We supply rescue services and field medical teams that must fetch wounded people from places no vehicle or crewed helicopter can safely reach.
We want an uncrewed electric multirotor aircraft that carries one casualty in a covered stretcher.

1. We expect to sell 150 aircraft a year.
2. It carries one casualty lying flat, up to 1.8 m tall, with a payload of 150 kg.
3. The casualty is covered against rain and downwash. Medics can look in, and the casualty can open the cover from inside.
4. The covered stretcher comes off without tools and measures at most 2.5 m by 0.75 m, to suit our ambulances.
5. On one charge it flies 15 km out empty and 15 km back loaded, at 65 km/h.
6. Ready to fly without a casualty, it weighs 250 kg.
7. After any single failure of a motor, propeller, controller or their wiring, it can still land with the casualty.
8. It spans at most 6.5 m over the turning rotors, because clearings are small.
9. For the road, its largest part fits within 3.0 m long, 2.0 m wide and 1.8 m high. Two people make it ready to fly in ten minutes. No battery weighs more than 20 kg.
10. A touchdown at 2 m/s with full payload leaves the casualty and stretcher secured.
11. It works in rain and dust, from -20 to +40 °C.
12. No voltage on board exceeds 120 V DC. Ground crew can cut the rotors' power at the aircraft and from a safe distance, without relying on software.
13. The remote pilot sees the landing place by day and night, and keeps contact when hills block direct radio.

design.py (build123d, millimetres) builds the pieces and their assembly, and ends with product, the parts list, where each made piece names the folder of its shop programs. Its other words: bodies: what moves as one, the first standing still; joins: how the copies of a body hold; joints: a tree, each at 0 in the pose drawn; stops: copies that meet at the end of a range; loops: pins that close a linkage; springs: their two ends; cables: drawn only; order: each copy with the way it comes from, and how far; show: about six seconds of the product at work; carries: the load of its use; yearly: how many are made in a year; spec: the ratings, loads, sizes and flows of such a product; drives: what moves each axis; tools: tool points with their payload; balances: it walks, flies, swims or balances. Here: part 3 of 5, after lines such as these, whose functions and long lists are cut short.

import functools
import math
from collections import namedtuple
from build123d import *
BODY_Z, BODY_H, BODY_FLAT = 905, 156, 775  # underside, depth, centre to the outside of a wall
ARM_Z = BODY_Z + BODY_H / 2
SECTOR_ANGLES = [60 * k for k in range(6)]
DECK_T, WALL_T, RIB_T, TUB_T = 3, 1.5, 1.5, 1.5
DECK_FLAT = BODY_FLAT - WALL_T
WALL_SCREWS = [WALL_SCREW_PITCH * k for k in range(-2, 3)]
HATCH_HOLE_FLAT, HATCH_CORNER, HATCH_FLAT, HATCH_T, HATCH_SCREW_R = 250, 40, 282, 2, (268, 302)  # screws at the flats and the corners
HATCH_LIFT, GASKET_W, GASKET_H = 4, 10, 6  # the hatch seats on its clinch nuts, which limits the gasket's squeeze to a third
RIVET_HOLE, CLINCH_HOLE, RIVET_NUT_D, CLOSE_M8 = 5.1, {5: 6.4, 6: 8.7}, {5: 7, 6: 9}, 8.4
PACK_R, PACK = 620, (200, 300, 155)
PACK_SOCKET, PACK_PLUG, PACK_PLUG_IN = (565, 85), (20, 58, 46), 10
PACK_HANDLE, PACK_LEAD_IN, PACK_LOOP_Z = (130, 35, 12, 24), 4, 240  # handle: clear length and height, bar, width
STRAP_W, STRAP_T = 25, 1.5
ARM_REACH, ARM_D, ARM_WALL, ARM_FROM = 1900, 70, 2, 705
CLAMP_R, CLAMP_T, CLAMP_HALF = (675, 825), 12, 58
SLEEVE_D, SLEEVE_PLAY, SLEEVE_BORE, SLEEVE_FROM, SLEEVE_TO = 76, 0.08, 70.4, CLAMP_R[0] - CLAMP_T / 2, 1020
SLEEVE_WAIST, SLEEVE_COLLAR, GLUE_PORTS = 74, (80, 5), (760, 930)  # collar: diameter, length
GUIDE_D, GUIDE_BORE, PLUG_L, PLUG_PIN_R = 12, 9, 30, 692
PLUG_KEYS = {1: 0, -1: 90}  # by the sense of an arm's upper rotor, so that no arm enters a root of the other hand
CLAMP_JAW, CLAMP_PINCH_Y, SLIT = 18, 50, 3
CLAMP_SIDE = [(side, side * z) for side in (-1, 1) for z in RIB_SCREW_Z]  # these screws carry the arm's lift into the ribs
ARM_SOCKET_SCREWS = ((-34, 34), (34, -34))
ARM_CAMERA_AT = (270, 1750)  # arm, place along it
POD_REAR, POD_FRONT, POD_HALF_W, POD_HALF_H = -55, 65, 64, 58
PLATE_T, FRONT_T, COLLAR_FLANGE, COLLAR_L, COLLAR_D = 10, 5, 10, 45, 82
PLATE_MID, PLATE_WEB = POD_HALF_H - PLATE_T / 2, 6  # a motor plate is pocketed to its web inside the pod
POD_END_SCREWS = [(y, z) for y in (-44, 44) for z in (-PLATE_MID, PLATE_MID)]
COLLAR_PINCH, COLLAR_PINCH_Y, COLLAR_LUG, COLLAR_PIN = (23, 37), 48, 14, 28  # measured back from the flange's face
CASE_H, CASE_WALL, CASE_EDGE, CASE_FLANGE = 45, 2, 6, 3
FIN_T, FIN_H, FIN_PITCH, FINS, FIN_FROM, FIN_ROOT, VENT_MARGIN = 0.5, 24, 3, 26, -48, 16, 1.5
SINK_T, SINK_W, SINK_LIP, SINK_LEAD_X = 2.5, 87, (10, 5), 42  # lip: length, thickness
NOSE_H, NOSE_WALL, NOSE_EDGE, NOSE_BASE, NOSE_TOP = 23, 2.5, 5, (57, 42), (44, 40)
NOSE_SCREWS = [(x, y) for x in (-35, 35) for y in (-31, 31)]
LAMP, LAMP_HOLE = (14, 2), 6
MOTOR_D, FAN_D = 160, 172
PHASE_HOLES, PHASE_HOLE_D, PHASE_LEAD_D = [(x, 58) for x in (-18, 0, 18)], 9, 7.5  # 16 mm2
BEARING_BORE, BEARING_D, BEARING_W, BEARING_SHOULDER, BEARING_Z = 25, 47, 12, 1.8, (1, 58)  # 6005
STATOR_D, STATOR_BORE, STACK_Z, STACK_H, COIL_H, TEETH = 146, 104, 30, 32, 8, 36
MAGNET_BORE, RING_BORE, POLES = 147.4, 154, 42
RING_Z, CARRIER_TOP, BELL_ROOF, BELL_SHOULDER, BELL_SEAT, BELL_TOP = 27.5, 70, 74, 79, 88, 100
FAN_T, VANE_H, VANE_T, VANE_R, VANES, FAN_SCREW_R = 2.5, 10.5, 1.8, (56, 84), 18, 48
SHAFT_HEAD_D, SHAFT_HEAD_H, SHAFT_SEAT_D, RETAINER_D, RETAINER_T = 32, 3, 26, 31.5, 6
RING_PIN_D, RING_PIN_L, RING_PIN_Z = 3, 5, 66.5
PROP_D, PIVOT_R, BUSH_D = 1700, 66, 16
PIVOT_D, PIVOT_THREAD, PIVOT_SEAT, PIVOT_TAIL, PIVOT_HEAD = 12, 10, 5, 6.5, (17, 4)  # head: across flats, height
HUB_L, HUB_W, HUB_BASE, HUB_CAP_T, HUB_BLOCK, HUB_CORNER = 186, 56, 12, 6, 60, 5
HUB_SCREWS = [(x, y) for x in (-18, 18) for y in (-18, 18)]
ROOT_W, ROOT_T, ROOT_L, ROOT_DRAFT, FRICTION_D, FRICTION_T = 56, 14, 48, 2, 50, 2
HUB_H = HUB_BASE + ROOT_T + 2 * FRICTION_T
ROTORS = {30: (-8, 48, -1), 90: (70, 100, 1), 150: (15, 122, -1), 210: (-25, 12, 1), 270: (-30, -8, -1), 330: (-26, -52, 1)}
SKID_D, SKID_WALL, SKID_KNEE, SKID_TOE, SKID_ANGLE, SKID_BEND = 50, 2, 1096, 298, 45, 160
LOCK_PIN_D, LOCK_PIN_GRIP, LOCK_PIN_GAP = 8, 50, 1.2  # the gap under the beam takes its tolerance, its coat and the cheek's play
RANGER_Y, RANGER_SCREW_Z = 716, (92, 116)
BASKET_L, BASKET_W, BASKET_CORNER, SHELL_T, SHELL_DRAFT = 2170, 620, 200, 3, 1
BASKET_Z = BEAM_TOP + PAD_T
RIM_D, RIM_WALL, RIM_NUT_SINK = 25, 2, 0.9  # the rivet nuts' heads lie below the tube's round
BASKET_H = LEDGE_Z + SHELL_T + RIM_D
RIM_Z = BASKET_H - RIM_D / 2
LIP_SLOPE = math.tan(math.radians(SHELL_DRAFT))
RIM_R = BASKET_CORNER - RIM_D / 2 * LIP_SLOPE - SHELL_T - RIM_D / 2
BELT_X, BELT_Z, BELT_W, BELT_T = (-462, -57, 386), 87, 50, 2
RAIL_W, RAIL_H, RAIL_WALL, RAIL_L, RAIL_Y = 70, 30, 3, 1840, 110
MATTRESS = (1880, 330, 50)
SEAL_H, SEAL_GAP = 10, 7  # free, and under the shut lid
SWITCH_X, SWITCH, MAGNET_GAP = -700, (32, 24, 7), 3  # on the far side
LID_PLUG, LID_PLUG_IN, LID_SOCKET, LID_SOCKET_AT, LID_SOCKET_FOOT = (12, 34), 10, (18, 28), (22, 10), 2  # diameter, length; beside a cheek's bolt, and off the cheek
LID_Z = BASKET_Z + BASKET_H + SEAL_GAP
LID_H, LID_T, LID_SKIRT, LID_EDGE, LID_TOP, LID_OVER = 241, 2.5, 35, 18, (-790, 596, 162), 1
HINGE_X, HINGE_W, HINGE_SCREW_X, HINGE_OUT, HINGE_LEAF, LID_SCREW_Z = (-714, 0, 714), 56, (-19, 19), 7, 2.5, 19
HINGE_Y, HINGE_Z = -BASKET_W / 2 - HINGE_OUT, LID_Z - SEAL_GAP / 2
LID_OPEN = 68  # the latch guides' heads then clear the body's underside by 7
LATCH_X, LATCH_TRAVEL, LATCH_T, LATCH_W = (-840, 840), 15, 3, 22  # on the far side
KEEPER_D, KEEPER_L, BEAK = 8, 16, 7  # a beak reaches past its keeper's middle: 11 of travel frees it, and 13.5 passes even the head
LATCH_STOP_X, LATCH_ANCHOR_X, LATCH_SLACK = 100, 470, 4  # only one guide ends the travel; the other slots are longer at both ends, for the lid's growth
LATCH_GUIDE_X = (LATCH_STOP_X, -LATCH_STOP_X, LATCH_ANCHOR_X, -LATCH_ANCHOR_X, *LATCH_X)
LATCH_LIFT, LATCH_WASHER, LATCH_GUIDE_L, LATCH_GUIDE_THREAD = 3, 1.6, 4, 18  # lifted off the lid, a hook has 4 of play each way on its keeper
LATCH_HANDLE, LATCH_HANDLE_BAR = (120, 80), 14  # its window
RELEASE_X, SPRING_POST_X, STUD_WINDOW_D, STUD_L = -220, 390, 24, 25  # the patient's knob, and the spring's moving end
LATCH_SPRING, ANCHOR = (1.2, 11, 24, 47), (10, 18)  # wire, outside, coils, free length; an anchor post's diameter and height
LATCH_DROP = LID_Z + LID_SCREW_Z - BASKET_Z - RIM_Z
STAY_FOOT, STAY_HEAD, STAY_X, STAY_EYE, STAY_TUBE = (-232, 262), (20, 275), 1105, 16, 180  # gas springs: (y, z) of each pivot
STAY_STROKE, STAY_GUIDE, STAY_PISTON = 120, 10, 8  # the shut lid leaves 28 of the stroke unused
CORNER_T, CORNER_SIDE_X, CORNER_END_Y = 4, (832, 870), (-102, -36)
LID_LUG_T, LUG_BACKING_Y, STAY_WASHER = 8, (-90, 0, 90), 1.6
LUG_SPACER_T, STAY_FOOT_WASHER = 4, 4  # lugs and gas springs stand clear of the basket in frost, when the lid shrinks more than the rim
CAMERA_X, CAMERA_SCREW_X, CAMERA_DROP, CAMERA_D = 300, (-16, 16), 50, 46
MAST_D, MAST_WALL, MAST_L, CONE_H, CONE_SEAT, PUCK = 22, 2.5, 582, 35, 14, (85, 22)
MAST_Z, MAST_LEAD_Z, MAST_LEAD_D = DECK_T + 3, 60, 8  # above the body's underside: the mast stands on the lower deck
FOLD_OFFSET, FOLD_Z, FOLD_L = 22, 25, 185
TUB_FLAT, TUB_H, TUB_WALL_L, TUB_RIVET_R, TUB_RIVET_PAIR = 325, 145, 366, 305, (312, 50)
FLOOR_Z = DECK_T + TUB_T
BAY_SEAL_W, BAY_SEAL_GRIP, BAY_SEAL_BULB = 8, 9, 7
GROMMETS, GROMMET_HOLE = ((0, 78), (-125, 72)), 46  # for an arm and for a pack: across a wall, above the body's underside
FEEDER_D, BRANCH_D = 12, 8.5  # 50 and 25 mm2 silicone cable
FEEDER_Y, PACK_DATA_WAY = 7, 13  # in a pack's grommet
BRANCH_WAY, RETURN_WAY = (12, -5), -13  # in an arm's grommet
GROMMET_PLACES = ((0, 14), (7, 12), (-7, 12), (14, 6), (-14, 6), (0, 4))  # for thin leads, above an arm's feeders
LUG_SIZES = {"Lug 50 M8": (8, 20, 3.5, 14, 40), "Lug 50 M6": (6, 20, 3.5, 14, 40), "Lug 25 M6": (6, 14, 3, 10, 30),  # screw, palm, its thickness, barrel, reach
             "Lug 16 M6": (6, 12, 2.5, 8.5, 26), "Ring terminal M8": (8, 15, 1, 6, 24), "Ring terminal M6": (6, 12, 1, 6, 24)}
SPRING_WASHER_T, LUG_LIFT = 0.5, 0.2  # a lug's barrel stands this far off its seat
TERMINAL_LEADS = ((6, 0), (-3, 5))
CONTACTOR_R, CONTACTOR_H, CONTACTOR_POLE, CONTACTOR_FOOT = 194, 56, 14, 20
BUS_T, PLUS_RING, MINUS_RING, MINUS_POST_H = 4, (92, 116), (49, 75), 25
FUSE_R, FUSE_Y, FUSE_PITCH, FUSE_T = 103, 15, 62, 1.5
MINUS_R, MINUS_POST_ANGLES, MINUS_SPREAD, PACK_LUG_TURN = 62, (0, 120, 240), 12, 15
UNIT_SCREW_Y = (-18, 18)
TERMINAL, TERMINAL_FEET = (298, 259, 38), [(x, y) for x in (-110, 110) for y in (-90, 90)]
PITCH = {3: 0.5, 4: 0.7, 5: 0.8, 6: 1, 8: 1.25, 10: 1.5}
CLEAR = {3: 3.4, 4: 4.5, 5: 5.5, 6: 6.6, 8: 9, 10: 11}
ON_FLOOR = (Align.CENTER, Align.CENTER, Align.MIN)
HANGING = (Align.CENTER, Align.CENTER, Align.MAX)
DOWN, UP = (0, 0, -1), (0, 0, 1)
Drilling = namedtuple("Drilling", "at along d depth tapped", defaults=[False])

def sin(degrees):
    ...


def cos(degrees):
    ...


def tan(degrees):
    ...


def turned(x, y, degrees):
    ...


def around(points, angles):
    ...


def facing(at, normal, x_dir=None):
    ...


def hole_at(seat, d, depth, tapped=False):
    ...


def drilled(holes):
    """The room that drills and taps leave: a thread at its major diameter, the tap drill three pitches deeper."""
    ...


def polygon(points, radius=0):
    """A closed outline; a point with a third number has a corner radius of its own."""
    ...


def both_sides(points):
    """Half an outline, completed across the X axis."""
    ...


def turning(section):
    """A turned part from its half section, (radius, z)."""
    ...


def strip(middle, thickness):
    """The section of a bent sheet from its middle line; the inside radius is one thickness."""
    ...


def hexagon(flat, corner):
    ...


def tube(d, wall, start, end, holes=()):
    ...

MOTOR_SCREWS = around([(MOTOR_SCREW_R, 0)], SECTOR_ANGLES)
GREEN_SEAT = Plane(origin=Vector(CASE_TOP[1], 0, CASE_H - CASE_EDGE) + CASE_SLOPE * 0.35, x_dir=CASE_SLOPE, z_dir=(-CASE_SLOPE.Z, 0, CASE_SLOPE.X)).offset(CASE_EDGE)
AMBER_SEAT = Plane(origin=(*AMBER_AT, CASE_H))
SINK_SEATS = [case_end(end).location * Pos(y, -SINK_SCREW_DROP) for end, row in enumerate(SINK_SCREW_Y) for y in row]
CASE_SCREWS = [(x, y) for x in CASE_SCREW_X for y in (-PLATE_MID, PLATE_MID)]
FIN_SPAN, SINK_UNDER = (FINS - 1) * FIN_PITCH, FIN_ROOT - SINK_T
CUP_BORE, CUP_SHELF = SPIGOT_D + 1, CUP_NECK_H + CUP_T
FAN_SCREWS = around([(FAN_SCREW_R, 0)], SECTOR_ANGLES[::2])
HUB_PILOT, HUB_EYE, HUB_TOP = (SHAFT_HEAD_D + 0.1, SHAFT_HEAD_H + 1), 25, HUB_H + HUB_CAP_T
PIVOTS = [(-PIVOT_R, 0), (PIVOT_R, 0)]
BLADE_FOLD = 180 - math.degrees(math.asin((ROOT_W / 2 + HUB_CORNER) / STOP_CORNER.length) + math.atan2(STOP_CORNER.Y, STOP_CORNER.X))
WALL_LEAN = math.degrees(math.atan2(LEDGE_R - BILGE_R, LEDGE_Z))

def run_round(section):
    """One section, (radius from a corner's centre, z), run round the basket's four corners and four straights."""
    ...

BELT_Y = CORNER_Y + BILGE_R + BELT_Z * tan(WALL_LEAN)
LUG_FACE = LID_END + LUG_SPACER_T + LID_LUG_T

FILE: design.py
# The latch lies on the lid's skirt, its X toward the tail, which is the way it opens.
MAGNET_X = SWITCH_X - SWITCH[0] - MAGNET_GAP
HOOK_HOLES = [*[Drilling((-x, 0, LATCH_T), DOWN, 6, LATCH_T + 1) for x in (RELEASE_X, SPRING_POST_X)], Drilling((-MAGNET_X, -LATCH_DROP, LATCH_T), DOWN, 5, LATCH_T + 2, True)]


def hook_outline(x):
    """Round the keeper at x: the beak's tip, the ramp that slams over the keeper, and the shank."""
    r, seat, tip = KEEPER_D / 2, -LATCH_DROP - KEEPER_D / 2 - 0.2, x - BEAK
    return [(x + r + 0.5, -LATCH_W / 2, 3), (x + r + 0.5, seat, 2), (x - 3, seat), (tip, seat - 0.7), (tip, seat - 2), (x + 9, seat - 28, 3),
            (x + 22, seat - 28, 4), (x + 22, -LATCH_W / 2, 4)]


def make_latch_hook():  # one bar with both hooks, the lid's handle and the magnet's tab
    edge, end, (grip, drop), bar = LATCH_W / 2, LATCH_X[1] + 32, LATCH_HANDLE, LATCH_HANDLE_BAR

    def tab(x, half, low, radius):
        return [(x - half, -edge, 4), (x - half, low, radius), (x + half, low, radius), (x + half, -edge, 4)]

    with BuildPart() as hook:
        with BuildSketch():
            add(polygon([(end, edge, 4), (-end, edge, 4), (-end, -edge, 4), *hook_outline(-LATCH_X[1]), *tab(0, grip / 2 + bar, -edge - drop - bar, 12 + bar),
                         *tab(-MAGNET_X, SWITCH[0] / 2, -LATCH_DROP - SWITCH[1] / 2, 3), *hook_outline(-LATCH_X[0]), (end, -edge, 4)]))
            with Locations((0, -edge - drop / 2)):
                RectangleRounded(grip, drop, 12, mode=Mode.SUBTRACT)
            for x in LATCH_GUIDE_X:
                with Locations((-x - LATCH_TRAVEL / 2, 0)):
                    SlotOverall(LATCH_TRAVEL + KEEPER_D + (0 if x == LATCH_STOP_X else 2 * LATCH_SLACK), KEEPER_D + 0.3, mode=Mode.SUBTRACT)
        extrude(amount=LATCH_T)
        add(drilled(HOOK_HOLES), mode=Mode.SUBTRACT)
    return hook.part


SPRING_L = LATCH_ANCHOR_X - SPRING_POST_X - ANCHOR[0]


def make_latch_spring():  # holds the latch shut with 18 N, four times its weight
    return tube(LATCH_SPRING[1], LATCH_SPRING[0], 0, SPRING_L)


# ================================================================ standard parts
CAP_HEAD = {3: (5.5, 2.5), 4: (7, 3), 5: (8.5, 4), 6: (10, 5), 8: (13, 6)}  # ISO 4762: head, key
BUTTON_HEAD = {3: (5.7, 1.65, 2), 4: (7.6, 2.2, 2.5), 5: (9.5, 2.75, 3), 6: (10.5, 3.3, 4), 8: (14, 4.4, 5)}  # ISO 7380: head, height, key
LOCK_NUT = (10, 5.2, 7)  # ISO 7040 M6: across flats, hexagon, overall


def screw(head, d, length, key):
    top = head[-1][1]
    with BuildPart() as part:
        add(turning([(0, -length), (d / 2 - 0.1 * d, -length), (d / 2, 0.1 * d - length), (d / 2, 0), *head, (0, top)]))
        with BuildSketch(Plane.XY.offset(top)):
            RegularPolygon(key / 2, 6, major_radius=False)
        extrude(amount=-0.55 * top, mode=Mode.SUBTRACT)
    return part.part


def cap_screw(d, length):
    head, key = CAP_HEAD[d]
    return screw([(head / 2, 0), (head / 2, 0.9 * d), (head / 2 - 0.1 * d, d)], d, length, key)


def button_screw(d, length):
    head, high, key = BUTTON_HEAD[d]
    return screw([(head / 2, 0), (head / 2, 0.15 * high), (0.43 * head, 0.5 * high), (0.62 * key, high)], d, length, key)


def shoulder_screw(d, length, thread, low_head=False):
    """ISO 7379; z = 0 is the face of its shoulder."""
    head, high, key = {8: (13, 3 if low_head else 5.5, 4), 10: (16, 7, 5)}[d]
    return screw([(d / 2, 0), (d / 2, length), (head / 2, length), (head / 2, length + high)], d - 2, thread, key).clean()


def eye_screw():
    with BuildPart() as part:
        add(turning([(0, -HUB_CAP_T), (2.5, -HUB_CAP_T), (2.5, 0), (5, 0), (4, 2.5), (0, 2.5)]))
        with Locations((0, 0, 9.5)):
            Torus(7, 2, rotation=(90, 0, 0))
    return part.part


def spring_pin(d, length):  # slit, and 0.3 larger when free
    return tube(d + 0.06, d / 5, -length, 0)


def terminal_screw():  # z = 0 is the face of its captive spring washer
    head, key = CAP_HEAD[6]
    return screw([(6, 0), (6, 1), (head / 2, 1), (head / 2, 6.4), (head / 2 - 0.6, 7)], 6, TERMINAL_SCREW_L, key)


def nut(d, flats, hexagon, overall=0):
    with BuildPart() as part:
        with BuildSketch():
            RegularPolygon(flats / 2, 6, major_radius=False)
        extrude(amount=hexagon)
        if overall:
            Cylinder(0.45 * flats, overall, align=ON_FLOOR)
        Hole(d / 2)
    return part.part


STUD_BOTTOM = STUD_L - LATCH_T - LATCH_LIFT - LID_T - LATCH_WASHER  # what a latch stud has left inside the lid


def make_spring_anchor():
    r, top = ANCHOR[0] / 2, ANCHOR[1]
    return turning([(3, 0), (r, 0), (r, top), (0, top), (0, STUD_BOTTOM), (3, STUD_BOTTOM)])


def make_release_knob():
    return turning([(3, 0), (7, 0), (7, 14), (12.5, 19, 2), (12.5, 26, 4), (0, 26), (0, STUD_BOTTOM), (3, STUD_BOTTOM)])


def make_lock_pin():  # its button lets the two balls sink
    r, tip = LOCK_PIN_D / 2 - 0.03, -LOCK_PIN_GRIP - 9
    with BuildPart() as pin:
        add(turning([(0, tip), (r - 1, tip), (r, tip + 1.5), (r, 0), (8, 0), (8, 16), (12, 22), (12, 26), (4, 26), (4, 31), (0, 31)]))
        with Locations([(side * (r - 1), 0, -LOCK_PIN_GRIP - 1.2) for side in (-1, 1)]):
            Sphere(1.7)
    return pin.part


def cable_lug(d, palm, thickness, barrel, reach):
    """Its hole is at the origin, and its cable leaves along X."""
    with BuildPart() as lug:
        with BuildSketch():
            add(polygon(both_sides([(-palm / 2, palm / 2, 0.45 * palm), (palm / 2, palm / 2), (0.55 * reach, barrel / 4)])))
            Circle(d / 2 + 0.2, mode=Mode.SUBTRACT)
        extrude(amount=thickness)
        with BuildSketch(Plane.YZ.offset(0.45 * reach)):
            with Locations((0, barrel / 2 + LUG_LIFT)):
                Circle(barrel / 2)
        extrude(amount=0.55 * reach)
    return lug.part


def washer(bore, d, thickness):
    return tube(d, (d - bore) / 2, 0, thickness)


def clinch_nut(d):
    shank, (body, high) = CLINCH_HOLE[d] / 2, {5: (4.35, 2), 6: (5.5, 4)}[d]
    return turning([(d / 2, -0.9), (shank, -0.9), (shank, 0), (body, 0), (body, high), (d / 2, high)])


RIVET_NUT_L = 14


def rivet_nut(d):  # with a flush head; the bulge behind the wall is left out
    return tube(RIVET_NUT_D[d], (RIVET_NUT_D[d] - d) / 2, -RIVET_NUT_L, 0)


def rivet(grip):
    return turning([(0, -grip - 3), (2.8, -grip - 2), (4.35, -grip), (2.5, -grip), (2.5, 0), (4.35, 0), (2.8, 2), (0, 3)])


def block(size, edge=4, holes=()):
    """A bought unit's case, standing on z = 0."""
    with BuildPart() as case:
        with BuildSketch():
            RectangleRounded(*size[:2], edge)
        extrude(amount=size[2])
        if holes:
            add(drilled(holes), mode=Mode.SUBTRACT)
    return case.part


def threads(holes):
    return [{"male": False, "d": h.d, "pitch": PITCH[h.d], "from": list(h.at), "to": list(Vector(h.at) + Vector(h.along) * h.depth)} for h in holes if h.tapped]


def axial_thread(d, pitch, start, end, male=True):
    return [{"male": male, "d": d, "pitch": pitch, "from": [0, 0, start], "to": [0, 0, end]}]


# ================================================================ bought units
def make_stator():  # laminated core with its three-phase winding
    with BuildPart() as stator:
        with BuildSketch(Plane.XY.offset(STACK_Z)):
            Circle(STATOR_D / 2)
            Circle(STATOR_BORE / 2, mode=Mode.SUBTRACT)
            with PolarLocations(STATOR_D / 2, TEETH, start_angle=180 / TEETH):
                Rectangle(6, 3, mode=Mode.SUBTRACT)
        extrude(amount=STACK_H)
        with BuildSketch(Plane.XY.offset(STACK_Z - COIL_H)):
            with PolarLocations(62.5, TEETH):
                Rectangle(14, 9)
        extrude(amount=STACK_H + 2 * COIL_H)
    return stator.part


def make_magnets():
    with BuildPart() as magnets:
        with BuildSketch(Plane.XY.offset(STACK_Z)):
            Circle(RING_BORE / 2 - 0.05)
            Circle(MAGNET_BORE / 2, mode=Mode.SUBTRACT)
            with PolarLocations(MAGNET_BORE / 2, POLES):
                Rectangle(4.6, 1.6, mode=Mode.SUBTRACT)
        extrude(amount=STACK_H)
    return magnets.part


POWER_STAGE, SIGNAL_PLUG, SIGNAL_AT, PLUG_IN, TERMINAL_SCREW_L = (96, 78, 12), (10, 8, 16), (-36, -26), 8, 10
STAGE_Z = SINK_UNDER - POWER_STAGE[2]
TERMINAL_Z = PHASE_HOLES[0][1] + LUG_SIZES["Lug 16 M6"][3] / 2 + LUG_LIFT - POD_HALF_W  # puts the phase lugs' barrels in line with their holes in the motor plate
CONTROLLER_SEATS = {"Lug 16 M6": [facing((x, -8, TERMINAL_Z), DOWN, (0, -1, 0)) for x, _ in PHASE_HOLES],
                    "Lug 25 M6": [facing((36, y, TERMINAL_Z), DOWN, (-1, 0, 0)) for y in (32, 10)]}
CONTROLLER_HOLES = [hole_at(seat, 6, TERMINAL_SCREW_L - 0.5, True) for seats in CONTROLLER_SEATS.values() for seat in seats]


def make_controller():  # power stage on a heat spreader, with its capacitors, five terminals and the signal socket
    length, width, _ = SIGNAL_PLUG
    with BuildPart() as controller:
        with Locations((0, 0, STAGE_Z)):
            add(block(POWER_STAGE))
        with Locations([(38, y, STAGE_Z) for y in (-29, -12)]):
            Cylinder(8, 24, align=HANGING)
        with Locations([hole.at for hole in CONTROLLER_HOLES]):
            Cylinder(6.5, STAGE_Z - TERMINAL_Z, align=ON_FLOOR)
        with Locations((*SIGNAL_AT, STAGE_Z)):
            Box(length + 4, width + 4, PLUG_IN, align=HANGING)
            Box(length, width, PLUG_IN, align=HANGING, mode=Mode.SUBTRACT)
        add(drilled(CONTROLLER_HOLES), mode=Mode.SUBTRACT)
    return controller.part


def plug_body(size):
    """A plug that its socket's sprung contacts and latch grip; they are drawn as a tight fit."""
    return block((size[0] + 0.04, size[1] + 0.04, size[2]), 2)


def make_lamp():  # z from the case's inside
    return turning([(0, -LAMP[1]), (LAMP[0] / 2, -LAMP[1]), (LAMP[0] / 2, 0), (LAMP_HOLE / 2 - 0.1, 0), (LAMP_HOLE / 2 - 0.1, CASE_WALL - 0.3), (0, CASE_WALL - 0.3)])


ARM_SOCKET_L, PLUG_NOSE, PLUG_PLAY, PLUG_KEY = 40, (23, 21), 0.75, 5  # nose: radius, length


def make_arm_socket():  # z from the inner clamp's face; it is screwed on either way round, and its contacts float 1 mm
    bore, depth = PLUG_NOSE[0] + PLUG_PLAY, PLUG_NOSE[1] + 1
    with BuildPart() as socket:
        with BuildSketch():
            Circle(39)
            for turn in PLUG_KEYS.values():
                SlotOverall(112, 22, rotation=turn - 45)
            with Locations(around(ARM_SOCKET_SCREWS, PLUG_KEYS.values())):
                Circle(CLEAR[4] / 2, mode=Mode.SUBTRACT)
        extrude(amount=-4)
        Cylinder(30, ARM_SOCKET_L, align=HANGING)
        add(turning([(0, 0), (bore + 2, 0), (bore, -3), (bore, -depth), (0, -depth)]), mode=Mode.SUBTRACT)
        with Locations((PLUG_NOSE[0], 0)):
            Box(PLUG_KEY + 2 * PLUG_PLAY, PLUG_KEY + 2 * PLUG_PLAY, depth, align=HANGING, mode=Mode.SUBTRACT)
    return socket.part


def make_arm_plug():  # a spring pin in one of its two holes sets its key
    (nose, length), body = PLUG_NOSE, SLEEVE_BORE / 2 - 0.1
    with BuildPart() as plug:
        add(turning([(0, -length), (nose - 2, -length), (nose, 3 - length), (nose, 0), (body, 0), (body, PLUG_L), (0, PLUG_L)]))
        with BuildSketch(Plane.YZ.offset(nose)):
            add(polygon([(-PLUG_KEY / 2, 0), (-PLUG_KEY / 2, 8 - length), (0, 3 - length), (PLUG_KEY / 2, 8 - length), (PLUG_KEY / 2, 0)]))
        extrude(amount=PLUG_KEY / 2, both=True)
        add(drilled([Drilling((*turned(0, body, -turn), PLUG_PIN_R - SLEEVE_FROM), (*turned(0, -1, -turn), 0), RING_PIN_D + 0.1, 4) for turn in PLUG_KEYS.values()]), mode=Mode.SUBTRACT)
    return plug.part


def make_pack():
    length, height, bar, width = PACK_HANDLE
    with BuildPart() as pack:
        add(block(PACK, 5))
        chamfer(pack.edges().group_by(Axis.Z)[0], PACK_LEAD_IN)
        with BuildSketch(Plane.YZ):
            for half, top, radius, mode in ((length / 2 + bar, height + bar, 8 + bar, Mode.ADD), (length / 2, height, 8, Mode.SUBTRACT)):
                add(polygon([(-half, PACK[2]), (half, PACK[2]), (half, PACK[2] + top, radius), (-half, PACK[2] + top, radius)]), mode=mode)
        extrude(amount=width / 2, both=True)
        with Locations((PACK_SOCKET[0] - PACK_R, PACK_SOCKET[1], PACK[2])):
            Box(PACK_PLUG[0] + 8, PACK_PLUG[1] + 8, 2 * PACK_PLUG_IN)
            Box(*PACK_PLUG[:2], 2 * PACK_PLUG_IN, mode=Mode.SUBTRACT)
    return pack.part


def make_pack_strap():  # round the pack and the tray's middle bar
    with BuildPart() as strap:
        with BuildSketch(Plane.XZ):
            with Locations((0, (PACK[2] - RIB_T) / 2)):
                Rectangle(PACK[0] + 2 * STRAP_T, PACK[2] + RIB_T + 2 * STRAP_T)
                Rectangle(PACK[0], PACK[2] + RIB_T, mode=Mode.SUBTRACT)
        extrude(amount=STRAP_W / 2, both=True)
    return strap.part


CONTACTOR_HOLES = [*[Drilling((0, y, 0), UP, 5, 10, True) for y in (-CONTACTOR_FOOT, CONTACTOR_FOOT)],
                   *[Drilling((x, 0, CONTACTOR_H), DOWN, 8, 14, True) for x in (-CONTACTOR_POLE, CONTACTOR_POLE)]]


def make_contactor():
    with BuildPart() as contactor:
        Cylinder(30, CONTACTOR_H - 4, align=ON_FLOOR)
        with GridLocations(2 * CONTACTOR_POLE, 0, 2, 1):
            Cylinder(9, CONTACTOR_H, align=ON_FLOOR)
        add(drilled(CONTACTOR_HOLES), mode=Mode.SUBTRACT)
    return contactor.part


def post_holes(d, height):
    return [Drilling((0, 0, 0), UP, d, min(12, height / 2 - 4), True), Drilling((0, 0, height), DOWN, d, min(12, height / 2 - 4), True)]


def post(d, flats, height):
    with BuildPart() as pillar:
        with BuildSketch():
            RegularPolygon(flats / 2, 6, major_radius=False)
        extrude(amount=height)
        add(drilled(post_holes(d, height)), mode=Mode.SUBTRACT)
    return pillar.part


def make_fuse():
    with BuildPart() as fuse:
        with BuildSketch():
            SlotCenterToCenter(FUSE_PITCH, 20)
            with GridLocations(FUSE_PITCH, 0, 2, 1):
                Circle(CLEAR[6] / 2, mode=Mode.SUBTRACT)
        extrude(amount=FUSE_T)
        Box(30, 22, 12)
    return fuse.part


def grommet(sheet, leads):
    """A cable entry that seals and grips each lead, (x, y, diameter)."""
    r = GROMMET_HOLE / 2
    with BuildPart() as entry:
        add(turning([(0, -sheet - 2), (r + 1, -sheet - 2), (r + 1, -sheet), (r, -sheet), (r, 0), (r + 4, 0), (r + 4, 3), (0, 3)]))
        for x, y, d in leads:
            with Locations((x, y)):
                Hole(d / 2)
    return entry.part


def make_pack_grommet():
    return grommet(TUB_T, [*[(y, 0, FEEDER_D) for y in (-FEEDER_Y, FEEDER_Y)], (0, PACK_DATA_WAY, 4)])


def make_arm_grommet():  # a way that no lead takes keeps its membrane; all are drawn open
    return grommet(TUB_T, [*[(side * BRANCH_WAY[0], BRANCH_WAY[1], BRANCH_D) for side in (-1, 1)], (0, RETURN_WAY, FEEDER_D), *[(y, z, 4) for y, z in GROMMET_PLACES]])


def make_hatch_grommet():
    return grommet(HATCH_T, [(x, y, 5) for x, y in TERMINAL_LEADS])


def make_mast_grommet():  # long enough to line the foot's wall and the mast's
    r, length = MAST_LEAD_D / 2, 7.5
    return turning([(2.4, -length), (r + 0.15, -length), (r + 0.15, 0), (r + 1, 0), (r + 1, 1), (2.4, 1)])


def make_lead_grommet():  # lines the phase leads' holes; z from the motor plate's back
    with BuildPart() as grommet:
        with BuildSketch():
            with Locations(PHASE_HOLES[1]):
                SlotCenterToCenter(PHASE_HOLES[2][0] - PHASE_HOLES[0][0], 11.5)
        extrude(amount=-1.5)
        with Locations(PHASE_HOLES):
            Cylinder(PHASE_HOLE_D / 2 + 0.1, PLATE_T + CUP_SHELF + 1, align=ON_FLOOR)
            Hole(PHASE_LEAD_D / 2 + 0.05)
    return grommet.part


def make_bay_seal():  # grips the top edge of the tub, at z = 0; the upper deck squeezes its bulb from 7 to 5
    middle = TUB_FLAT - TUB_T / 2
    with BuildPart() as seal:
        for width, top, mode in ((BAY_SEAL_W, BAY_SEAL_BULB, Mode.ADD), (TUB_T - 0.2, 0, Mode.SUBTRACT)):
            with BuildSketch(Plane.XY.offset(-BAY_SEAL_GRIP)):
                RegularPolygon(middle + width / 2, 6, major_radius=False)
                RegularPolygon(middle - width / 2, 6, major_radius=False, mode=Mode.SUBTRACT)
            extrude(amount=BAY_SEAL_GRIP + top, mode=mode)
    return seal.part


def make_hatch_gasket():  # under the hatch, inside its screws
    with BuildPart() as gasket:
        with BuildSketch():
            add(hexagon(HATCH_HOLE_FLAT + 1 + GASKET_W, HATCH_CORNER + 1 + GASKET_W))
            add(hexagon(HATCH_HOLE_FLAT + 1, HATCH_CORNER + 1), mode=Mode.SUBTRACT)
        extrude(amount=-GASKET_H)
    return gasket.part


UNIT_HOLES = [Drilling((0, y, 0), UP, 4, 8, True) for y in UNIT_SCREW_Y]
TERMINAL_HOLES = [Drilling((x, y, 0), UP, 5, 12, True) for x, y in TERMINAL_FEET]
TERMINAL_LIFT = 26


def make_terminal():
    with BuildPart() as terminal:
        with Locations((0, 0, TERMINAL_LIFT)):
            add(block(TERMINAL, 20))
        with Locations(TERMINAL_FEET):
            Cylinder(10, TERMINAL_LIFT, align=ON_FLOOR)
        add(drilled(TERMINAL_HOLES), mode=Mode.SUBTRACT)
    return terminal.part


def make_stop_button():
    return turning([(0, -40), (9.5, -40), (9.5, -16), (11, -16), (11, 0), (15, 0), (15, 8), (9, 8), (9, 14), (20, 14), (20, 22, 5), (0, 25)])


def make_key_switch():  # with its key out
    with BuildPart() as switch:
        add(turning([(0, -40), (9.5, -40), (9.5, -16), (11, -16), (11, 0), (15, 0), (15, 6), (10, 8), (10, 16), (0, 16)]))
        with Locations((0, 0, 16)):
            Box(8, 2, 12, align=HANGING, mode=Mode.SUBTRACT)
    return switch.part


def make_puck():
    return turning([(0, 0), (PUCK[0] / 2 - 8, 0), (PUCK[0] / 2, 6), (PUCK[0] / 2, PUCK[1], 9), (0, PUCK[1])])


WHIP_L = 160


def make_whip():
    return turning([(0, -12), (3, -12), (3, 0), (5, 0), (5, 12), (1.6, 16), (1.6, WHIP_L - 22), (9, WHIP_L - 20), (11, WHIP_L - 4, 3), (0, WHIP_L)])


def make_antenna_base():  # the hinge's axis lies along X
    with BuildPart() as base:
        with Locations((0, FOLD_OFFSET / 2)):
            add(block((36, 56, 5), 6))
        with BuildSketch(Plane.YZ):
            add(polygon([(FOLD_OFFSET - 14, 5, 0), (FOLD_OFFSET + 17, 5, 0), (FOLD_OFFSET + 17, FOLD_Z + 16, 3), (FOLD_OFFSET - 14, FOLD_Z + 16, 12)]))
        extrude(amount=17, both=True)
        with Locations((0, FOLD_OFFSET - 9, 5)):
            Box(20, 38, 50, align=ON_FLOOR, mode=Mode.SUBTRACT)  # the wall left behind it stops the antenna upright
        with Locations((0, FOLD_OFFSET, FOLD_Z)):
            Cylinder(3, 34, rotation=(0, 90, 0))
        Cylinder(8, 14, align=HANGING)
    return base.part


def make_antenna():  # along Z from its hinge
    with BuildPart() as antenna:
        add(turning([(0, 20), (9, 20), (9, 26), (21, 30), (21, 66), (12, 70), (12, 82), (FOLD_Z, 150), (FOLD_Z, 160), (20, 163), (22, FOLD_L, 6), (0, FOLD_L)]))
        with BuildSketch(Plane.YZ):
            SlotCenterPoint((0, 7), (0, 0), 20)
        extrude(amount=10, both=True)
        Cylinder(3.05, 20, rotation=(0, 90, 0), mode=Mode.SUBTRACT)
    return antenna.part


CAMERA_HOLES = [Drilling((x, 0, 0), DOWN, 4, 7, True) for x in CAMERA_SCREW_X]
CAMERA_AT = (14, 0, -CAMERA_DROP)


def make_camera_yoke():
    with BuildPart() as yoke:
        Cylinder(22, 12, align=HANGING)
        with BuildSketch(Plane.XZ):
            add(polygon([(-14, -12, 0), (-30, -50, 6), (-26, -60, 4), (24, -60, 6), (24, -40, 6), (-6, -40, 3), (0, -12, 0)]))
        extrude(amount=CAMERA_D / 2 + 6, both=True)
        with Locations((20, 0, -18)):
            Box(66, CAMERA_D, 60, align=HANGING, mode=Mode.SUBTRACT)
        with Locations(CAMERA_AT):
            Cylinder(4, CAMERA_D + 12, rotation=(90, 0, 0))
        add(drilled(CAMERA_HOLES), mode=Mode.SUBTRACT)
    return yoke.part


def make_camera_head():
    with BuildPart() as head:
        Sphere(CAMERA_D / 2 + 2)
        Box(60, CAMERA_D - 0.4, 60, mode=Mode.INTERSECT)
        with Locations([facing((CAMERA_D / 2 - 3, y, 0), (1, 0, 0)) for y in (-7.5, 7.5)]):
            Cylinder(6, 10, align=ON_FLOOR, mode=Mode.SUBTRACT)  # day and thermal lenses
        Cylinder(4.05, 60, rotation=(90, 0, 0), mode=Mode.SUBTRACT)
    return head.part


def make_arm_camera():  # Z along the arm, Y up; it looks at the basket
    with BuildPart() as camera:
        add(tube(ARM_D + 10, 5, -8, 8))
        with Locations((0, -ARM_D / 2 - 15, 0)):
            Box(16, 26, 44)
        with Locations(Pos(0, -84, 22) * Rot(-28, 0, 0)):
            Box(62, 50, 34)
            with Locations((14, 0, -17)):
                Cylinder(13, 12, align=HANGING)
    return camera.part


RANGER = (44, 50, 56)
RANGER_HOLES = [Drilling((0, (z - sum(RANGER_SCREW_Z) / 2), 0), UP, 4, 9, True) for z in RANGER_SCREW_Z]


def make_skid_cap():
    r = SKID_D / 2
    return turning([(0, 4), (r, 4, 2), (r, 0), (r - SKID_WALL + 0.3, 0), (r - SKID_WALL + 0.3, -15), (r - SKID_WALL - 1, -16), (r - 5, -16), (r - 5, 0), (0, 0)])


def make_mattress():
    with BuildPart() as mattress:
        add(block(MATTRESS, 54))
        with GridLocations(0, 2 * RAIL_Y, 1, 2):
            Box(MATTRESS[0], RAIL_W + 1, RAIL_H, align=ON_FLOOR, mode=Mode.SUBTRACT)
        with Locations([(x, side * MATTRESS[1] / 2) for x in BELT_X for side in (-1, 1)]):
            Box(BELT_W + 6, MATTRESS[1] - 2 * RAIL_Y - RAIL_W + 2, MATTRESS[2], align=ON_FLOOR, mode=Mode.SUBTRACT)
    return mattress.part


BELT_FOOT = (RAIL_Y + RAIL_W / 2, SHELL_T + RAIL_H / 2)


def make_belt():  # as buckled, its anchor plates drawn as part of the webbing
    wall, plate = Vector(sin(WALL_LEAN), cos(WALL_LEAN)), Vector(BELT_FOOT[0] + BELT_T / 2, BELT_FOOT[1])
    eyelet = Vector(BELT_Y, BELT_Z) - Vector(wall.Y, -wall.X) * (SHELL_T + BELT_T / 2)
    half = [plate - (0, 12), plate + (0, 18), eyelet - wall * 22, eyelet + wall * 22, Vector(150, 215), Vector(40, 235)]
    with BuildPart() as belt:
        with BuildSketch(Plane.YZ):
            add(strip([*half, *[Vector(-p.X, p.Y) for p in reversed(half)]], BELT_T))
        extrude(amount=BELT_W / 2, both=True)
        with Locations((0, 0, half[-1].Y)):
            Box(BELT_W + 10, 64, 12)
        for s in (-1, 1):
            add(drilled([Drilling((0, s * BELT_Y, BELT_Z), (0, -s * wall.Y, wall.X), CLEAR[6], 6), Drilling((0, s * BELT_FOOT[0], BELT_FOOT[1]), (0, s, 0), CLEAR[6], 3)]), mode=Mode.SUBTRACT)
    return belt.part


def make_seal():  # lies in the groove between the basket's lip and its rim frame; the lid's edge presses into it
    lip, top = BASKET_CORNER - SHELL_T, BASKET_H + SEAL_H
    with BuildSketch() as section:
        add(polygon([(RIM_R, RIM_Z + 5), (lip - 0.2, RIM_Z + 5), (lip, BASKET_H), (BASKET_CORNER, BASKET_H), (BASKET_CORNER, top), (RIM_R - 2, top), (RIM_R - 2, RIM_Z + 6)]))
        with Locations((RIM_R, RIM_Z)):
            Circle(RIM_D / 2, mode=Mode.SUBTRACT)
    with BuildPart() as seal:
        add(run_round(Plane.XZ * section.face()))
    return seal.part


def switch_case():
    return block(SWITCH, 3, [Drilling((0, 0, SWITCH[2]), DOWN, CLEAR[5], SWITCH[2] + 1)])

def make_lid_socket():  # its foot lies under the nut of a cheek's bolt, at the origin; its mouth faces along Y
    (d, length), (beside, off) = LID_SOCKET, LID_SOCKET_AT
    with BuildPart() as socket:
        with BuildSketch():
            with Locations((beside / 2, 0)):
                RectangleRounded(beside + d, length, 3)
            Circle(CLEAR[6] / 2, mode=Mode.SUBTRACT)
        extrude(amount=LID_SOCKET_FOOT)
        with Locations(facing((beside, length / 2, off), (0, 1, 0))):
            Cylinder(d / 2, length, align=HANGING)
            Cylinder(LID_PLUG[0] / 2, LID_PLUG_IN, align=HANGING, mode=Mode.SUBTRACT)
    return socket.part


def make_lid_plug():  # z from its socket's mouth; the socket's detent ring is drawn as a tight fit
    r, top = LID_PLUG[0] / 2 + 0.02, LID_PLUG[1] - LID_PLUG_IN
    return turning([(0, -LID_PLUG_IN), (r - 1, -LID_PLUG_IN), (r, 1 - LID_PLUG_IN), (r, 0), (r + 1, 0), (r + 1, top / 2), (3, top), (0, top)])


def hinge_leaf(way, end_float=0.1):
    """The lower (-1) or upper (1) leaf. The pin lies along X, the leaves on the basket and the lid toward +Y."""
    face = [(HINGE_OUT + (z - SEAL_GAP / 2) * LIP_SLOPE, way * z) for z in (3, 31)]
    screw_z = (LID_Z + LID_SCREW_Z if way > 0 else BASKET_Z + RIM_Z) - HINGE_Z
    with BuildPart() as leaf:
        with BuildSketch(Plane.YZ):
            add(polygon([*face, (face[1][0] - HINGE_LEAF, face[1][1]), (face[0][0] - HINGE_LEAF, face[0][1])]))
            Circle(6)
        extrude(amount=HINGE_W / 2, both=True)
        with Locations([(x, 0, 0) for x in ((0,) if way < 0 else (-HINGE_W / 2, HINGE_W / 2))]):
            Box(HINGE_W / 2 + 2 * end_float, 16, 13, mode=Mode.SUBTRACT)
        Cylinder(2.5 if way < 0 else 2.55, HINGE_W, rotation=(0, 90, 0), mode=Mode.ADD if way < 0 else Mode.SUBTRACT)
        with Locations([(x, HINGE_OUT, screw_z) for x in HINGE_SCREW_X]):
            Cylinder(CLEAR[5] / 2, 8, rotation=(90, 0, 0), mode=Mode.SUBTRACT)
    return leaf.part


def stay_span(angle):
    y, z = turned(STAY_HEAD[0] - HINGE_Y, STAY_HEAD[1] - HINGE_Z, angle)
    return Vector(0, HINGE_Y + y - STAY_FOOT[0], HINGE_Z + z - STAY_FOOT[1])


STAY_SHUT = stay_span(0).length
STAY_TRAVEL = stay_span(LID_OPEN).length - STAY_SHUT


def stay_eye(face):
    """An end fitting whose bush lies along X, starting at that face of its bracket."""
    with BuildPart() as eye:
        with BuildSketch(Plane.YZ.offset(face - STAY_X)):
            Circle(9)
            Circle(5.05, mode=Mode.SUBTRACT)
        extrude(amount=STAY_EYE - 0.2)
    return eye.part


def make_stay_tube():  # along Z from its foot
    guide = STAY_TUBE - STAY_GUIDE
    floor = guide - STAY_PISTON - STAY_STROKE
    with BuildPart() as cylinder:
        add(turning([(0, 7), (3.5, 7), (3.5, 14), (9, 16), (9, STAY_TUBE), (4.05, STAY_TUBE), (4.05, guide), (7.55, guide), (7.55, floor), (0, floor)]))
        add(stay_eye(BASKET_L / 2 + CORNER_T + STAY_FOOT_WASHER + 0.1))
    return cylinder.part


def make_stay_rod():  # along -Z from its head; a groove that runs out in the tube slows its piston, which ends the lid's swing
    piston = STAY_TUBE - STAY_GUIDE - STAY_TRAVEL - STAY_SHUT
    with BuildPart() as rod:
        add(turning([(0, -7), (4, -7), (4, piston), (7.5, piston), (7.5, piston - STAY_PISTON), (0, piston - STAY_PISTON)]))
        add(stay_eye(LUG_FACE + STAY_WASHER + 0.1))
    return rod.part


# ================================================================ where every copy goes, and in what order
PLACES, BODIES = {}, {"frame": []}
JOINS, JOINTS, STOPS, LOOPS, DRIVES, SPRINGS, CABLES = [], [], [], [], [], [], []
FLIP = Rot(180, 0, 0)
ALONG_X = Plane.YZ.location  # a piece's Z along the frame's X, its Y up
BODY = Pos(0, 0, BODY_Z)
BODY_TOP = Pos(0, 0, BODY_Z + BODY_H)


def arm_frame(angle):
    return Pos(0, 0, ARM_Z) * Rot(0, 0, angle)


def point(frame, *p):
    return list((frame * Pos(*p)).position)


def way(frame, v=UP):
    return [round(c, 6) for c in (frame * Pos(*v)).position - frame.position]


def put(piece, at, body="frame"):
    PLACES.setdefault(piece, []).append(at)
    copy = f"{piece}-{len(PLACES[piece])}"
    BODIES.setdefault(body, []).append(copy)
    return copy


def step(copies, direction, travel):
    return {"put": [copies] if isinstance(copies, str) else copies, "from": list(direction), "travel": travel}


def fit(steps, piece, at, direction=None, travel=60, body="frame"):
    """Places one copy and books its step; it comes along its own Z unless a direction is given."""
    copy = put(piece, at, body)
    steps.append(step(copy, direction or way(at), travel))
    return copy


def fit_all(steps, piece, places, travel=None, body="frame"):
    """Places fasteners; those that come from the same side go in at one step."""
    copies, sides = [put(piece, at, body) for at in places], {}
    for copy, at in zip(copies, places):
        sides.setdefault(tuple(way(at)), []).append(copy)
    length = piece.rpartition("x")[2]
    steps += [step(names, side, travel or (float(length) + 2 if "x" in piece else 14)) for side, names in sides.items()]
    return copies


def bolt_all(steps, piece, d, places, grip):
    """Screws, and lock nuts on the far side of the grip."""
    fit_all(steps, piece, places)
    fit_all(steps, f"Lock nut M{d}", [at * Pos(0, 0, -grip) * FLIP for at in places])


def join(a, b, how):
    JOINS.extend([copy, b, how] for copy in ([a] if isinstance(a, str) else a))


def built(name, steps, direction, travel):
    """A sub-assembly, and the step that brings it."""
    return [{"group": name, "steps": steps}, step("@" + name, direction, travel)]


def hinge(name, on, moves, frame, axis=UP, **more):
    JOINTS.append({"name": name, "type": "hinge", "on": on, "moves": moves, "at": point(frame, 0, 0, 0), "axis": way(frame, axis), **more})


def cable(d, colour, *legs, body="frame"):
    """legs: (frame, points). It runs straight between the points and takes each corner in an arc."""
    corners = [Vector(point(frame, *p)) for frame, points in legs for p in points]
    runs = [b - a for a, b in zip(corners, corners[1:])]
    through = [(corners[0], runs[0])]
    for k, (a, b) in enumerate(zip(runs, runs[1:])):
        wanted = 4 * d * tan(a.get_angle(b) / 2)
        lead = min(max(wanted, 4), a.length * (0.49 if k else 0.98), b.length * (0.49 if k < len(runs) - 2 else 0.98))
        through += [(corners[k + 1] - a.normalized() * lead, a), (corners[k + 1] + b.normalized() * lead, b)]
    through.append((corners[-1], runs[-1]))
    CABLES.append({"d": d, "finish": colour + " rubber", "through": [[body, [round(c, 2) for c in p], [round(c, 3) for c in v.normalized()]] for p, v in through]})


# ---------------------------------------------------------------- motors and propellers
def motor(name, base, heading):
    """One motor on its plate, built and run on the bench. Returns its steps, its plate and its rotor's frame."""
    steps, rotor_steps, spin = [], [], base * Rot(0, 0, heading)
    out, back = way(base), way(base, DOWN)
    carrier = fit(steps, "Stator carrier", base)
    fit(steps, "Bearing spacer", spin, travel=CARRIER_TOP, body=name)
    for z, side in zip(BEARING_Z, (back, out)):
        rings = [put("Bearing outer ring", base * Pos(0, 0, z)), put("Bearing inner ring", base * Pos(0, 0, z), name)]
        steps.append(step(rings, side, 20))
        join(rings[0], carrier, "glue")  # retaining compound
    stator = fit(steps, "Stator", base, travel=55)
    join(stator, carrier, "glue")
    fit(steps, "Motor cup", base, back, 32)
    plate = fit(steps, "Motor plate", base, back, 10)
    fit_all(steps, "Cap screw M6x16", [base * Pos(x, y, -PLATE_WEB) * FLIP for x, y in MOTOR_SCREWS])
    join(fit(steps, "Lead grommet", base * Pos(0, 0, -PLATE_T), back, 25), plate, "press")
    bell = fit(rotor_steps, "Bell", spin, body=name)
    ring = fit(rotor_steps, "Rotor ring", spin, back, 10, name)
    magnets = fit(rotor_steps, "Magnet set", spin, back, 40, name)
    shaft = fit(rotor_steps, "Shaft", spin, out, 105, name)
    spacer = fit(rotor_steps, "Shaft spacer", spin * Pos(0, 0, CARRIER_TOP), back, 90, name)
    pins = fit_all(rotor_steps, "Spring pin", [spin * Rot(0, 0, a) * facing((MOTOR_D / 2 - 0.1, 0, RING_PIN_Z), (1, 0, 0)) for a in (0, 180)], 7, name)
    join([shaft, *pins], bell, "press")
    join([bell, magnets], ring, "glue")
    roof = spin * Pos(0, 0, BELL_SHOULDER + VANE_H)
    fit(rotor_steps, "Fan", roof, out, 30, name)
    fit_all(rotor_steps, "Cap screw M3x18", [roof * Pos(x, y, FAN_T) for x, y in FAN_SCREWS], body=name)
    steps += built(name + " bell", rotor_steps, out, 75)
    fit(steps, "Retainer", spin * Pos(0, 0, BEARING_Z[0] - RETAINER_T), back, 15, name)
    fit_all(steps, "Button screw M8x20", [spin * Pos(0, 0, BEARING_Z[0] - RETAINER_T) * FLIP], body=name)
    # 146 x 32 stator, 36 slots, 42 poles, 35 rpm/V: 0.27 N m/A, so 35 N m at 130 A and 65 N m at 240 A; its controller limits it to 2200 rpm.
    # With the patient it hovers at 1530 rpm and 32 N m; 1.8 times that lift takes 2030 rpm, 60 N m and 69 V, of a loaded pack's 72 to 90 V.
    DRIVES.append({"joint": name, "by": [stator, magnets], "rated": 35, "peak": 65, "speed": 2200 * 6, "brake": False})
    return steps, plate, spin


def propeller(name, spin, sense, upright):
    """The folding propeller on one rotor: balanced as a unit, and changed by four screws. Its blades lie the same way up on upper and lower rotors."""
    steps, seat = [], spin * Pos(0, 0, BELL_TOP)
    out = way(seat)
    hub = fit(steps, "Hub", seat, travel=10, body=name)
    for k, side in enumerate((0, 180)):
        pivot, part = seat * Rot(0, 0, side) * Pos(PIVOT_R, 0, 0), f"{name} blade {k + 1}"
        middle = pivot * Pos(0, 0, HUB_BASE + FRICTION_T + ROOT_T / 2) * (Location() if upright else FLIP)
        friction = fit(steps, "Friction washer", pivot * Pos(0, 0, HUB_BASE), travel=25, body=name)
        wing = fit(steps, "Blade CCW" if sense > 0 else "Blade CW", middle, out, 40, part)
        join(fit(steps, "Blade bush", middle, out, 20, part), wing, "glue")
        fit(steps, "Friction washer", pivot * Pos(0, 0, HUB_H - FRICTION_T), travel=10, body=name)
        hinge(part, name, part, middle, range=[-BLADE_FOLD, BLADE_FOLD], holds_by=[friction, wing])
        STOPS.extend({"joint": part, "at": end * BLADE_FOLD, "between": [wing, hub]} for end in (-1, 1))
    top = seat * Pos(0, 0, HUB_TOP)
    fit(steps, "Hub cap", seat * Pos(0, 0, HUB_H), travel=10, body=name)
    fit_all(steps, "Blade pin", [seat * Pos(x, y) for x, y in PIVOTS], HUB_TOP + PIVOT_TAIL + 2, name)
    fit_all(steps, "Thin nut M10", [seat * Pos(x, y) * FLIP for x, y in PIVOTS], 9, name)
    fit(steps, "Eye screw", top, travel=8, body=name)
    steps = built(name + " propeller", steps, out, 10)
    fit_all(steps, "Cap screw M6x45", [top * Pos(x, y) for x, y in HUB_SCREWS], body=name)
    return steps


def case_screws(steps, at, side):
    """Two of a case's screws: into its own motor's plate (-1), or into the other's."""
    fit_all(steps, "Cap screw M4x10", [at * Pos(x, y, CASE_FLANGE) for x, y in CASE_SCREWS if y * side > 0])


def controller(name, at):
    """A speed controller in its case, which is screwed to its motor's plate and wired while the two are off the pod."""
    steps, into = [], way(at, DOWN)
    case = fit(steps, "Controller case", at)
    lamps = [at * seat.offset(-CASE_WALL).location for seat in (GREEN_SEAT, AMBER_SEAT)]
    for lamp in lamps:
        steps.append({"put": [put("Lamp", lamp)], "path": [way(lamp, (0, 0, -4)), way(at, (0, 0, -CASE_H))]})
        join(steps[-1]["put"], case, "glue")
    sink = fit(steps, "Heat sink", at, into, CASE_H)
    fit_all(steps, "Button screw M3x8", [at * seat * Pos(0, 0, CASE_WALL) for seat in SINK_SEATS])
    join(sink, case, "glue")  # sealant round its edge and in its lead hole keeps rain out of the pod; the screws hold it
    unit = fit(steps, "Controller", at, into, 20)
    join(unit, sink, "glue")  # heat-conducting epoxy, 0.1 thick over the whole spreader: 2 K
    cable(2, "red", (lamps[0], [(0, 0, -LAMP[1]), (0, 0, -LAMP[1] - 8)]), (at, [(SINK_LEAD_X, -1, FIN_ROOT), (SINK_LEAD_X, -1, SINK_UNDER)]))
    cable(2, "red", (lamps[1], [(x, 0, -LAMP[1] / 2) for x in (LAMP[0] / 2, LAMP[0] + 3)]), (at, [(SINK_LEAD_X, 1, z) for z in (FIN_ROOT + 8, SINK_UNDER)]))
    for piece, seat in (("Green lens", GREEN_SEAT), ("Amber lens", AMBER_SEAT)):
        join(fit(steps, piece, at * seat.location, travel=5), case, "glue")
    steps = built(name, steps, way(at), 30)
    case_screws(steps, at, -1)
    for lug, seats in CONTROLLER_SEATS.items():
        fit_all(steps, lug, [at * seat for seat in seats], 25)
    fit_all(steps, "Terminal screw", [at * seat * Pos(0, 0, LUG_SIZES[lug][2]) for lug, seats in CONTROLLER_SEATS.items() for seat in seats])
    join(fit(steps, "Signal plug", at * Pos(*SIGNAL_AT, STAGE_Z - SIGNAL_PLUG[2]), into, 20), unit, "press")
    return steps


def arm(number, angle):
    """An arm with its pod. Returns the steps that build it, the steps that fit its propellers, and its sleeve."""
    frame = arm_frame(angle)
    pod, outward, inward = frame * Pos(ARM_REACH, 0, 0), way(frame, (1, 0, 0)), way(frame, (-1, 0, 0))
    steps, propellers, cases = [], [], []
    *headings, upper_sense = ROTORS[angle]
    boom = fit(steps, "Arm tube", frame * ALONG_X)
    join(fit(steps, "Pin guide", frame * Pos(CLAMP_R[1], 0, 0), travel=ARM_D + 2), boom, "glue")
    sleeve = fit(steps, "Arm sleeve", frame * ALONG_X, inward, SLEEVE_TO - ARM_FROM + 5)
    plug = fit(steps, "Arm plug", frame * Pos(SLEEVE_FROM, 0, 0) * ALONG_X * Rot(0, 0, PLUG_KEYS[upper_sense]), inward, 35)
    join([boom, plug], sleeve, "glue")  # epoxy is injected through the sleeve's ports into a 0.2 gap; the tube's glass outer ply lies within its 70
    join(fit(steps, "Spring pin", frame * Pos(PLUG_PIN_R, 0, SLEEVE_WAIST / 2 - 0.1), travel=7), sleeve, "press")
    if angle == ARM_CAMERA_AT[0]:
        join(fit(steps, "Arm camera", frame * Pos(ARM_CAMERA_AT[1], 0, 0) * ALONG_X, travel=130), boom, "clamp")
    rear, front = pod * Pos(POD_REAR, 0, 0) * ALONG_X, pod * Pos(POD_FRONT, 0, 0) * ALONG_X
    join(fit(steps, "Pod clamp", rear, travel=55), boom, "clamp")
    fit_all(steps, "Cap screw M6x10", [rear * facing((-COLLAR_D / 2, 0, -COLLAR_PIN), (-1, 0, 0))])
    fit_all(steps, "Cap screw M6x25", [rear * facing((COLLAR_PINCH_Y, COLLAR_LUG, -z), (0, 1, 0)) for z in COLLAR_PINCH])
    for level, sign, heading in zip(("upper", "lower"), (1, -1), headings):
        name, half = f"rotor {number} {level}", pod if sign > 0 else pod * FLIP
        base = half * Pos(0, 0, POD_HALF_H)
        motor_steps, plate, spin = motor(name, base, sign * (heading - angle))
        hinge(name, "frame", name, base * Pos(0, 0, STACK_Z), (0, 0, upper_sense))  # the lower one hangs upside down, so turns the other way
        cases.append(half * facing((0, POD_HALF_W, 0), (0, 1, 0), (1, 0, 0)))
        steps += built(name + " drive", motor_steps + controller(f"controller {number} {level}", cases[-1]), outward, POD_FRONT - POD_REAR + 20)
        pod_cables(half, cases[-1])
        fit_all(steps, "Cap screw M5x18", [rear * Pos(y, z, -COLLAR_FLANGE) * FLIP for y, z in POD_END_SCREWS if z * sign > 0])
        propellers += propeller(name, spin, upper_sense * sign, sign > 0)
    fit(steps, "Front plate", front, travel=10)
    fit_all(steps, "Cap screw M5x12", [front * Pos(y, z, FRONT_T) for y, z in POD_END_SCREWS])
    for case in cases:
        case_screws(steps, case, 1)
    fit(steps, "Nose cover", front * Pos(0, 0, FRONT_T), travel=10)
    fit_all(steps, "Button screw M4x30", [front * Pos(x, y, FRONT_T + NOSE_H) for x, y in NOSE_SCREWS])
    return steps, propellers, sleeve


def from_lug(seat, lug, straight=10):
    *_, barrel, reach = LUG_SIZES[lug]
    return seat, [(x, 0, barrel / 2 + LUG_LIFT) for x in (reach, reach + straight)][:2 if straight else 1]


def pod_cables(half, case):
    """From one controller down the tube to the arm's plug, with 80 of slack so that it is wired outside the pod; and straight up to its motor."""
    plug = SLEEVE_FROM + PLUG_L - ARM_REACH
    for seat, colour, z in zip(CONTROLLER_SEATS["Lug 25 M6"], ("red", "black"), (-10, 4)):
        cable(BRANCH_D, colour, from_lug(case * seat, "Lug 25 M6", 24), (half, [(POD_REAR + 10, 17, z), (plug, 17, z)]))
    cable(4, "grey", (case, [(*SIGNAL_AT, STAGE_Z - SIGNAL_PLUG[2] - run) for run in (0, 10)]), (half, [(SIGNAL_AT[0], 12, 16), (plug, 12, 16)]))
    for seat, hole, colour in zip(CONTROLLER_SEATS["Lug 16 M6"], PHASE_HOLES, ("yellow", "blue", "black")):
        cable(PHASE_LEAD_D, colour, from_lug(case * seat, "Lug 16 M6", 0), (half, [(*hole, POD_HALF_H + STACK_Z - COIL_H)]))


# ---------------------------------------------------------------- body
def clinch_nuts(steps, deck_copy, z):
    seats = [BODY * Rot(0, 0, a) * facing((DECK_FLAT - DECK_T, y, z), (-1, 0, 0)) for a in SECTOR_ANGLES for y in WALL_SCREWS]
    join(fit_all(steps, "Clinch nut M5", seats, 4), deck_copy, "press")


def arm_root(angle):
    """Two clamps between two ribs, with the socket that the arm's plug enters."""
    frame, steps = arm_frame(angle), []
    clamps = [put("Root clamp", frame * Pos(r, 0, 0) * ALONG_X) for r in CLAMP_R]
    fit(steps, "Rib", frame * FLIP * Pos(0, CLAMP_HALF, 0), UP)
    steps.append(step(clamps, way(frame, (0, 1, 0)), 20))
    fit(steps, "Rib", frame * Pos(0, CLAMP_HALF, 0), way(frame, (0, 1, 0)), 20)
    fit_all(steps, "Button screw M8x12", [frame * facing((r, side * (CLAMP_HALF + RIB_T), z), (0, side, 0)) for r in CLAMP_R for side, z in CLAMP_SIDE])
    socket = frame * Pos(SLEEVE_FROM, 0, 0) * ALONG_X
    fit(steps, "Arm socket", socket * Rot(0, 0, PLUG_KEYS[ROTORS[angle][2]]), way(socket, DOWN), 20)
    fit_all(steps, "Cap screw M4x12", [socket * Pos(y, z, -4) * FLIP for y, z in ARM_SOCKET_SCREWS])
    fit_all(steps, "Cap screw M6x30", [frame * Pos(r, CLAMP_PINCH_Y, CLAMP_JAW) for r in CLAMP_R])
    return built(f"root {angle}", steps, UP, BODY_H), clamps


def busbar(piece, at, terminals):
    steps = []
    bar = fit(steps, piece, at)
    join(fit_all(steps, "Clinch nut M6", [at * Pos(*p) * FLIP for p in terminals], 4), bar, "press")
    return built(piece.lower(), steps, UP, TUB_H)


BAY_FLOOR = BODY * Pos(0, 0, FLOOR_Z)
CONVERTER_TAPS, PRECHARGE_TAP = (0, 180), 60  # the packs whose terminals also take a thin lead


def pole_seat(angle, side):
    """A contactor's outer pole (1), for its pack, or its inner one, on the plus bus. A lug's cable leaves along a seat's X."""
    pole = BAY_FLOOR * Rot(0, 0, angle) * Pos(CONTACTOR_R + side * CONTACTOR_POLE, 0, CONTACTOR_H)
    return pole * Rot(0, 0, PACK_LUG_TURN) if side > 0 else pole * Pos(0, 0, BUS_T) * Rot(0, 0, 90)


def minus_seat(angle):
    return BAY_FLOOR * Rot(0, 0, angle) * Pos(MINUS_R, 0, MINUS_POST_H + BUS_T)


def fuse_seat(angle, side, x):
    return BAY_FLOOR * Rot(0, 0, angle) * Pos(FUSE_R + x, side * FUSE_Y, CONTACTOR_H + BUS_T + FUSE_T)


def above(seat, lug):
    """The seat of a ring terminal on top of a power lug, turned clear of its barrel."""
    return seat * Pos(0, 0, LUG_SIZES[lug][2]) * Rot(0, 0, -60)


def terminals(steps, screw, seats, *lugs):
    """On each seat: lugs, a spring washer, and the screw."""
    for lug in lugs:
        fit_all(steps, lug, seats, 25)
        seats = [above(seat, lug) for seat in seats]
    fit_all(steps, "Spring washer " + screw.split()[-1].partition("x")[0], seats)
    fit_all(steps, screw, [seat * Pos(0, 0, SPRING_WASHER_T) for seat in seats])
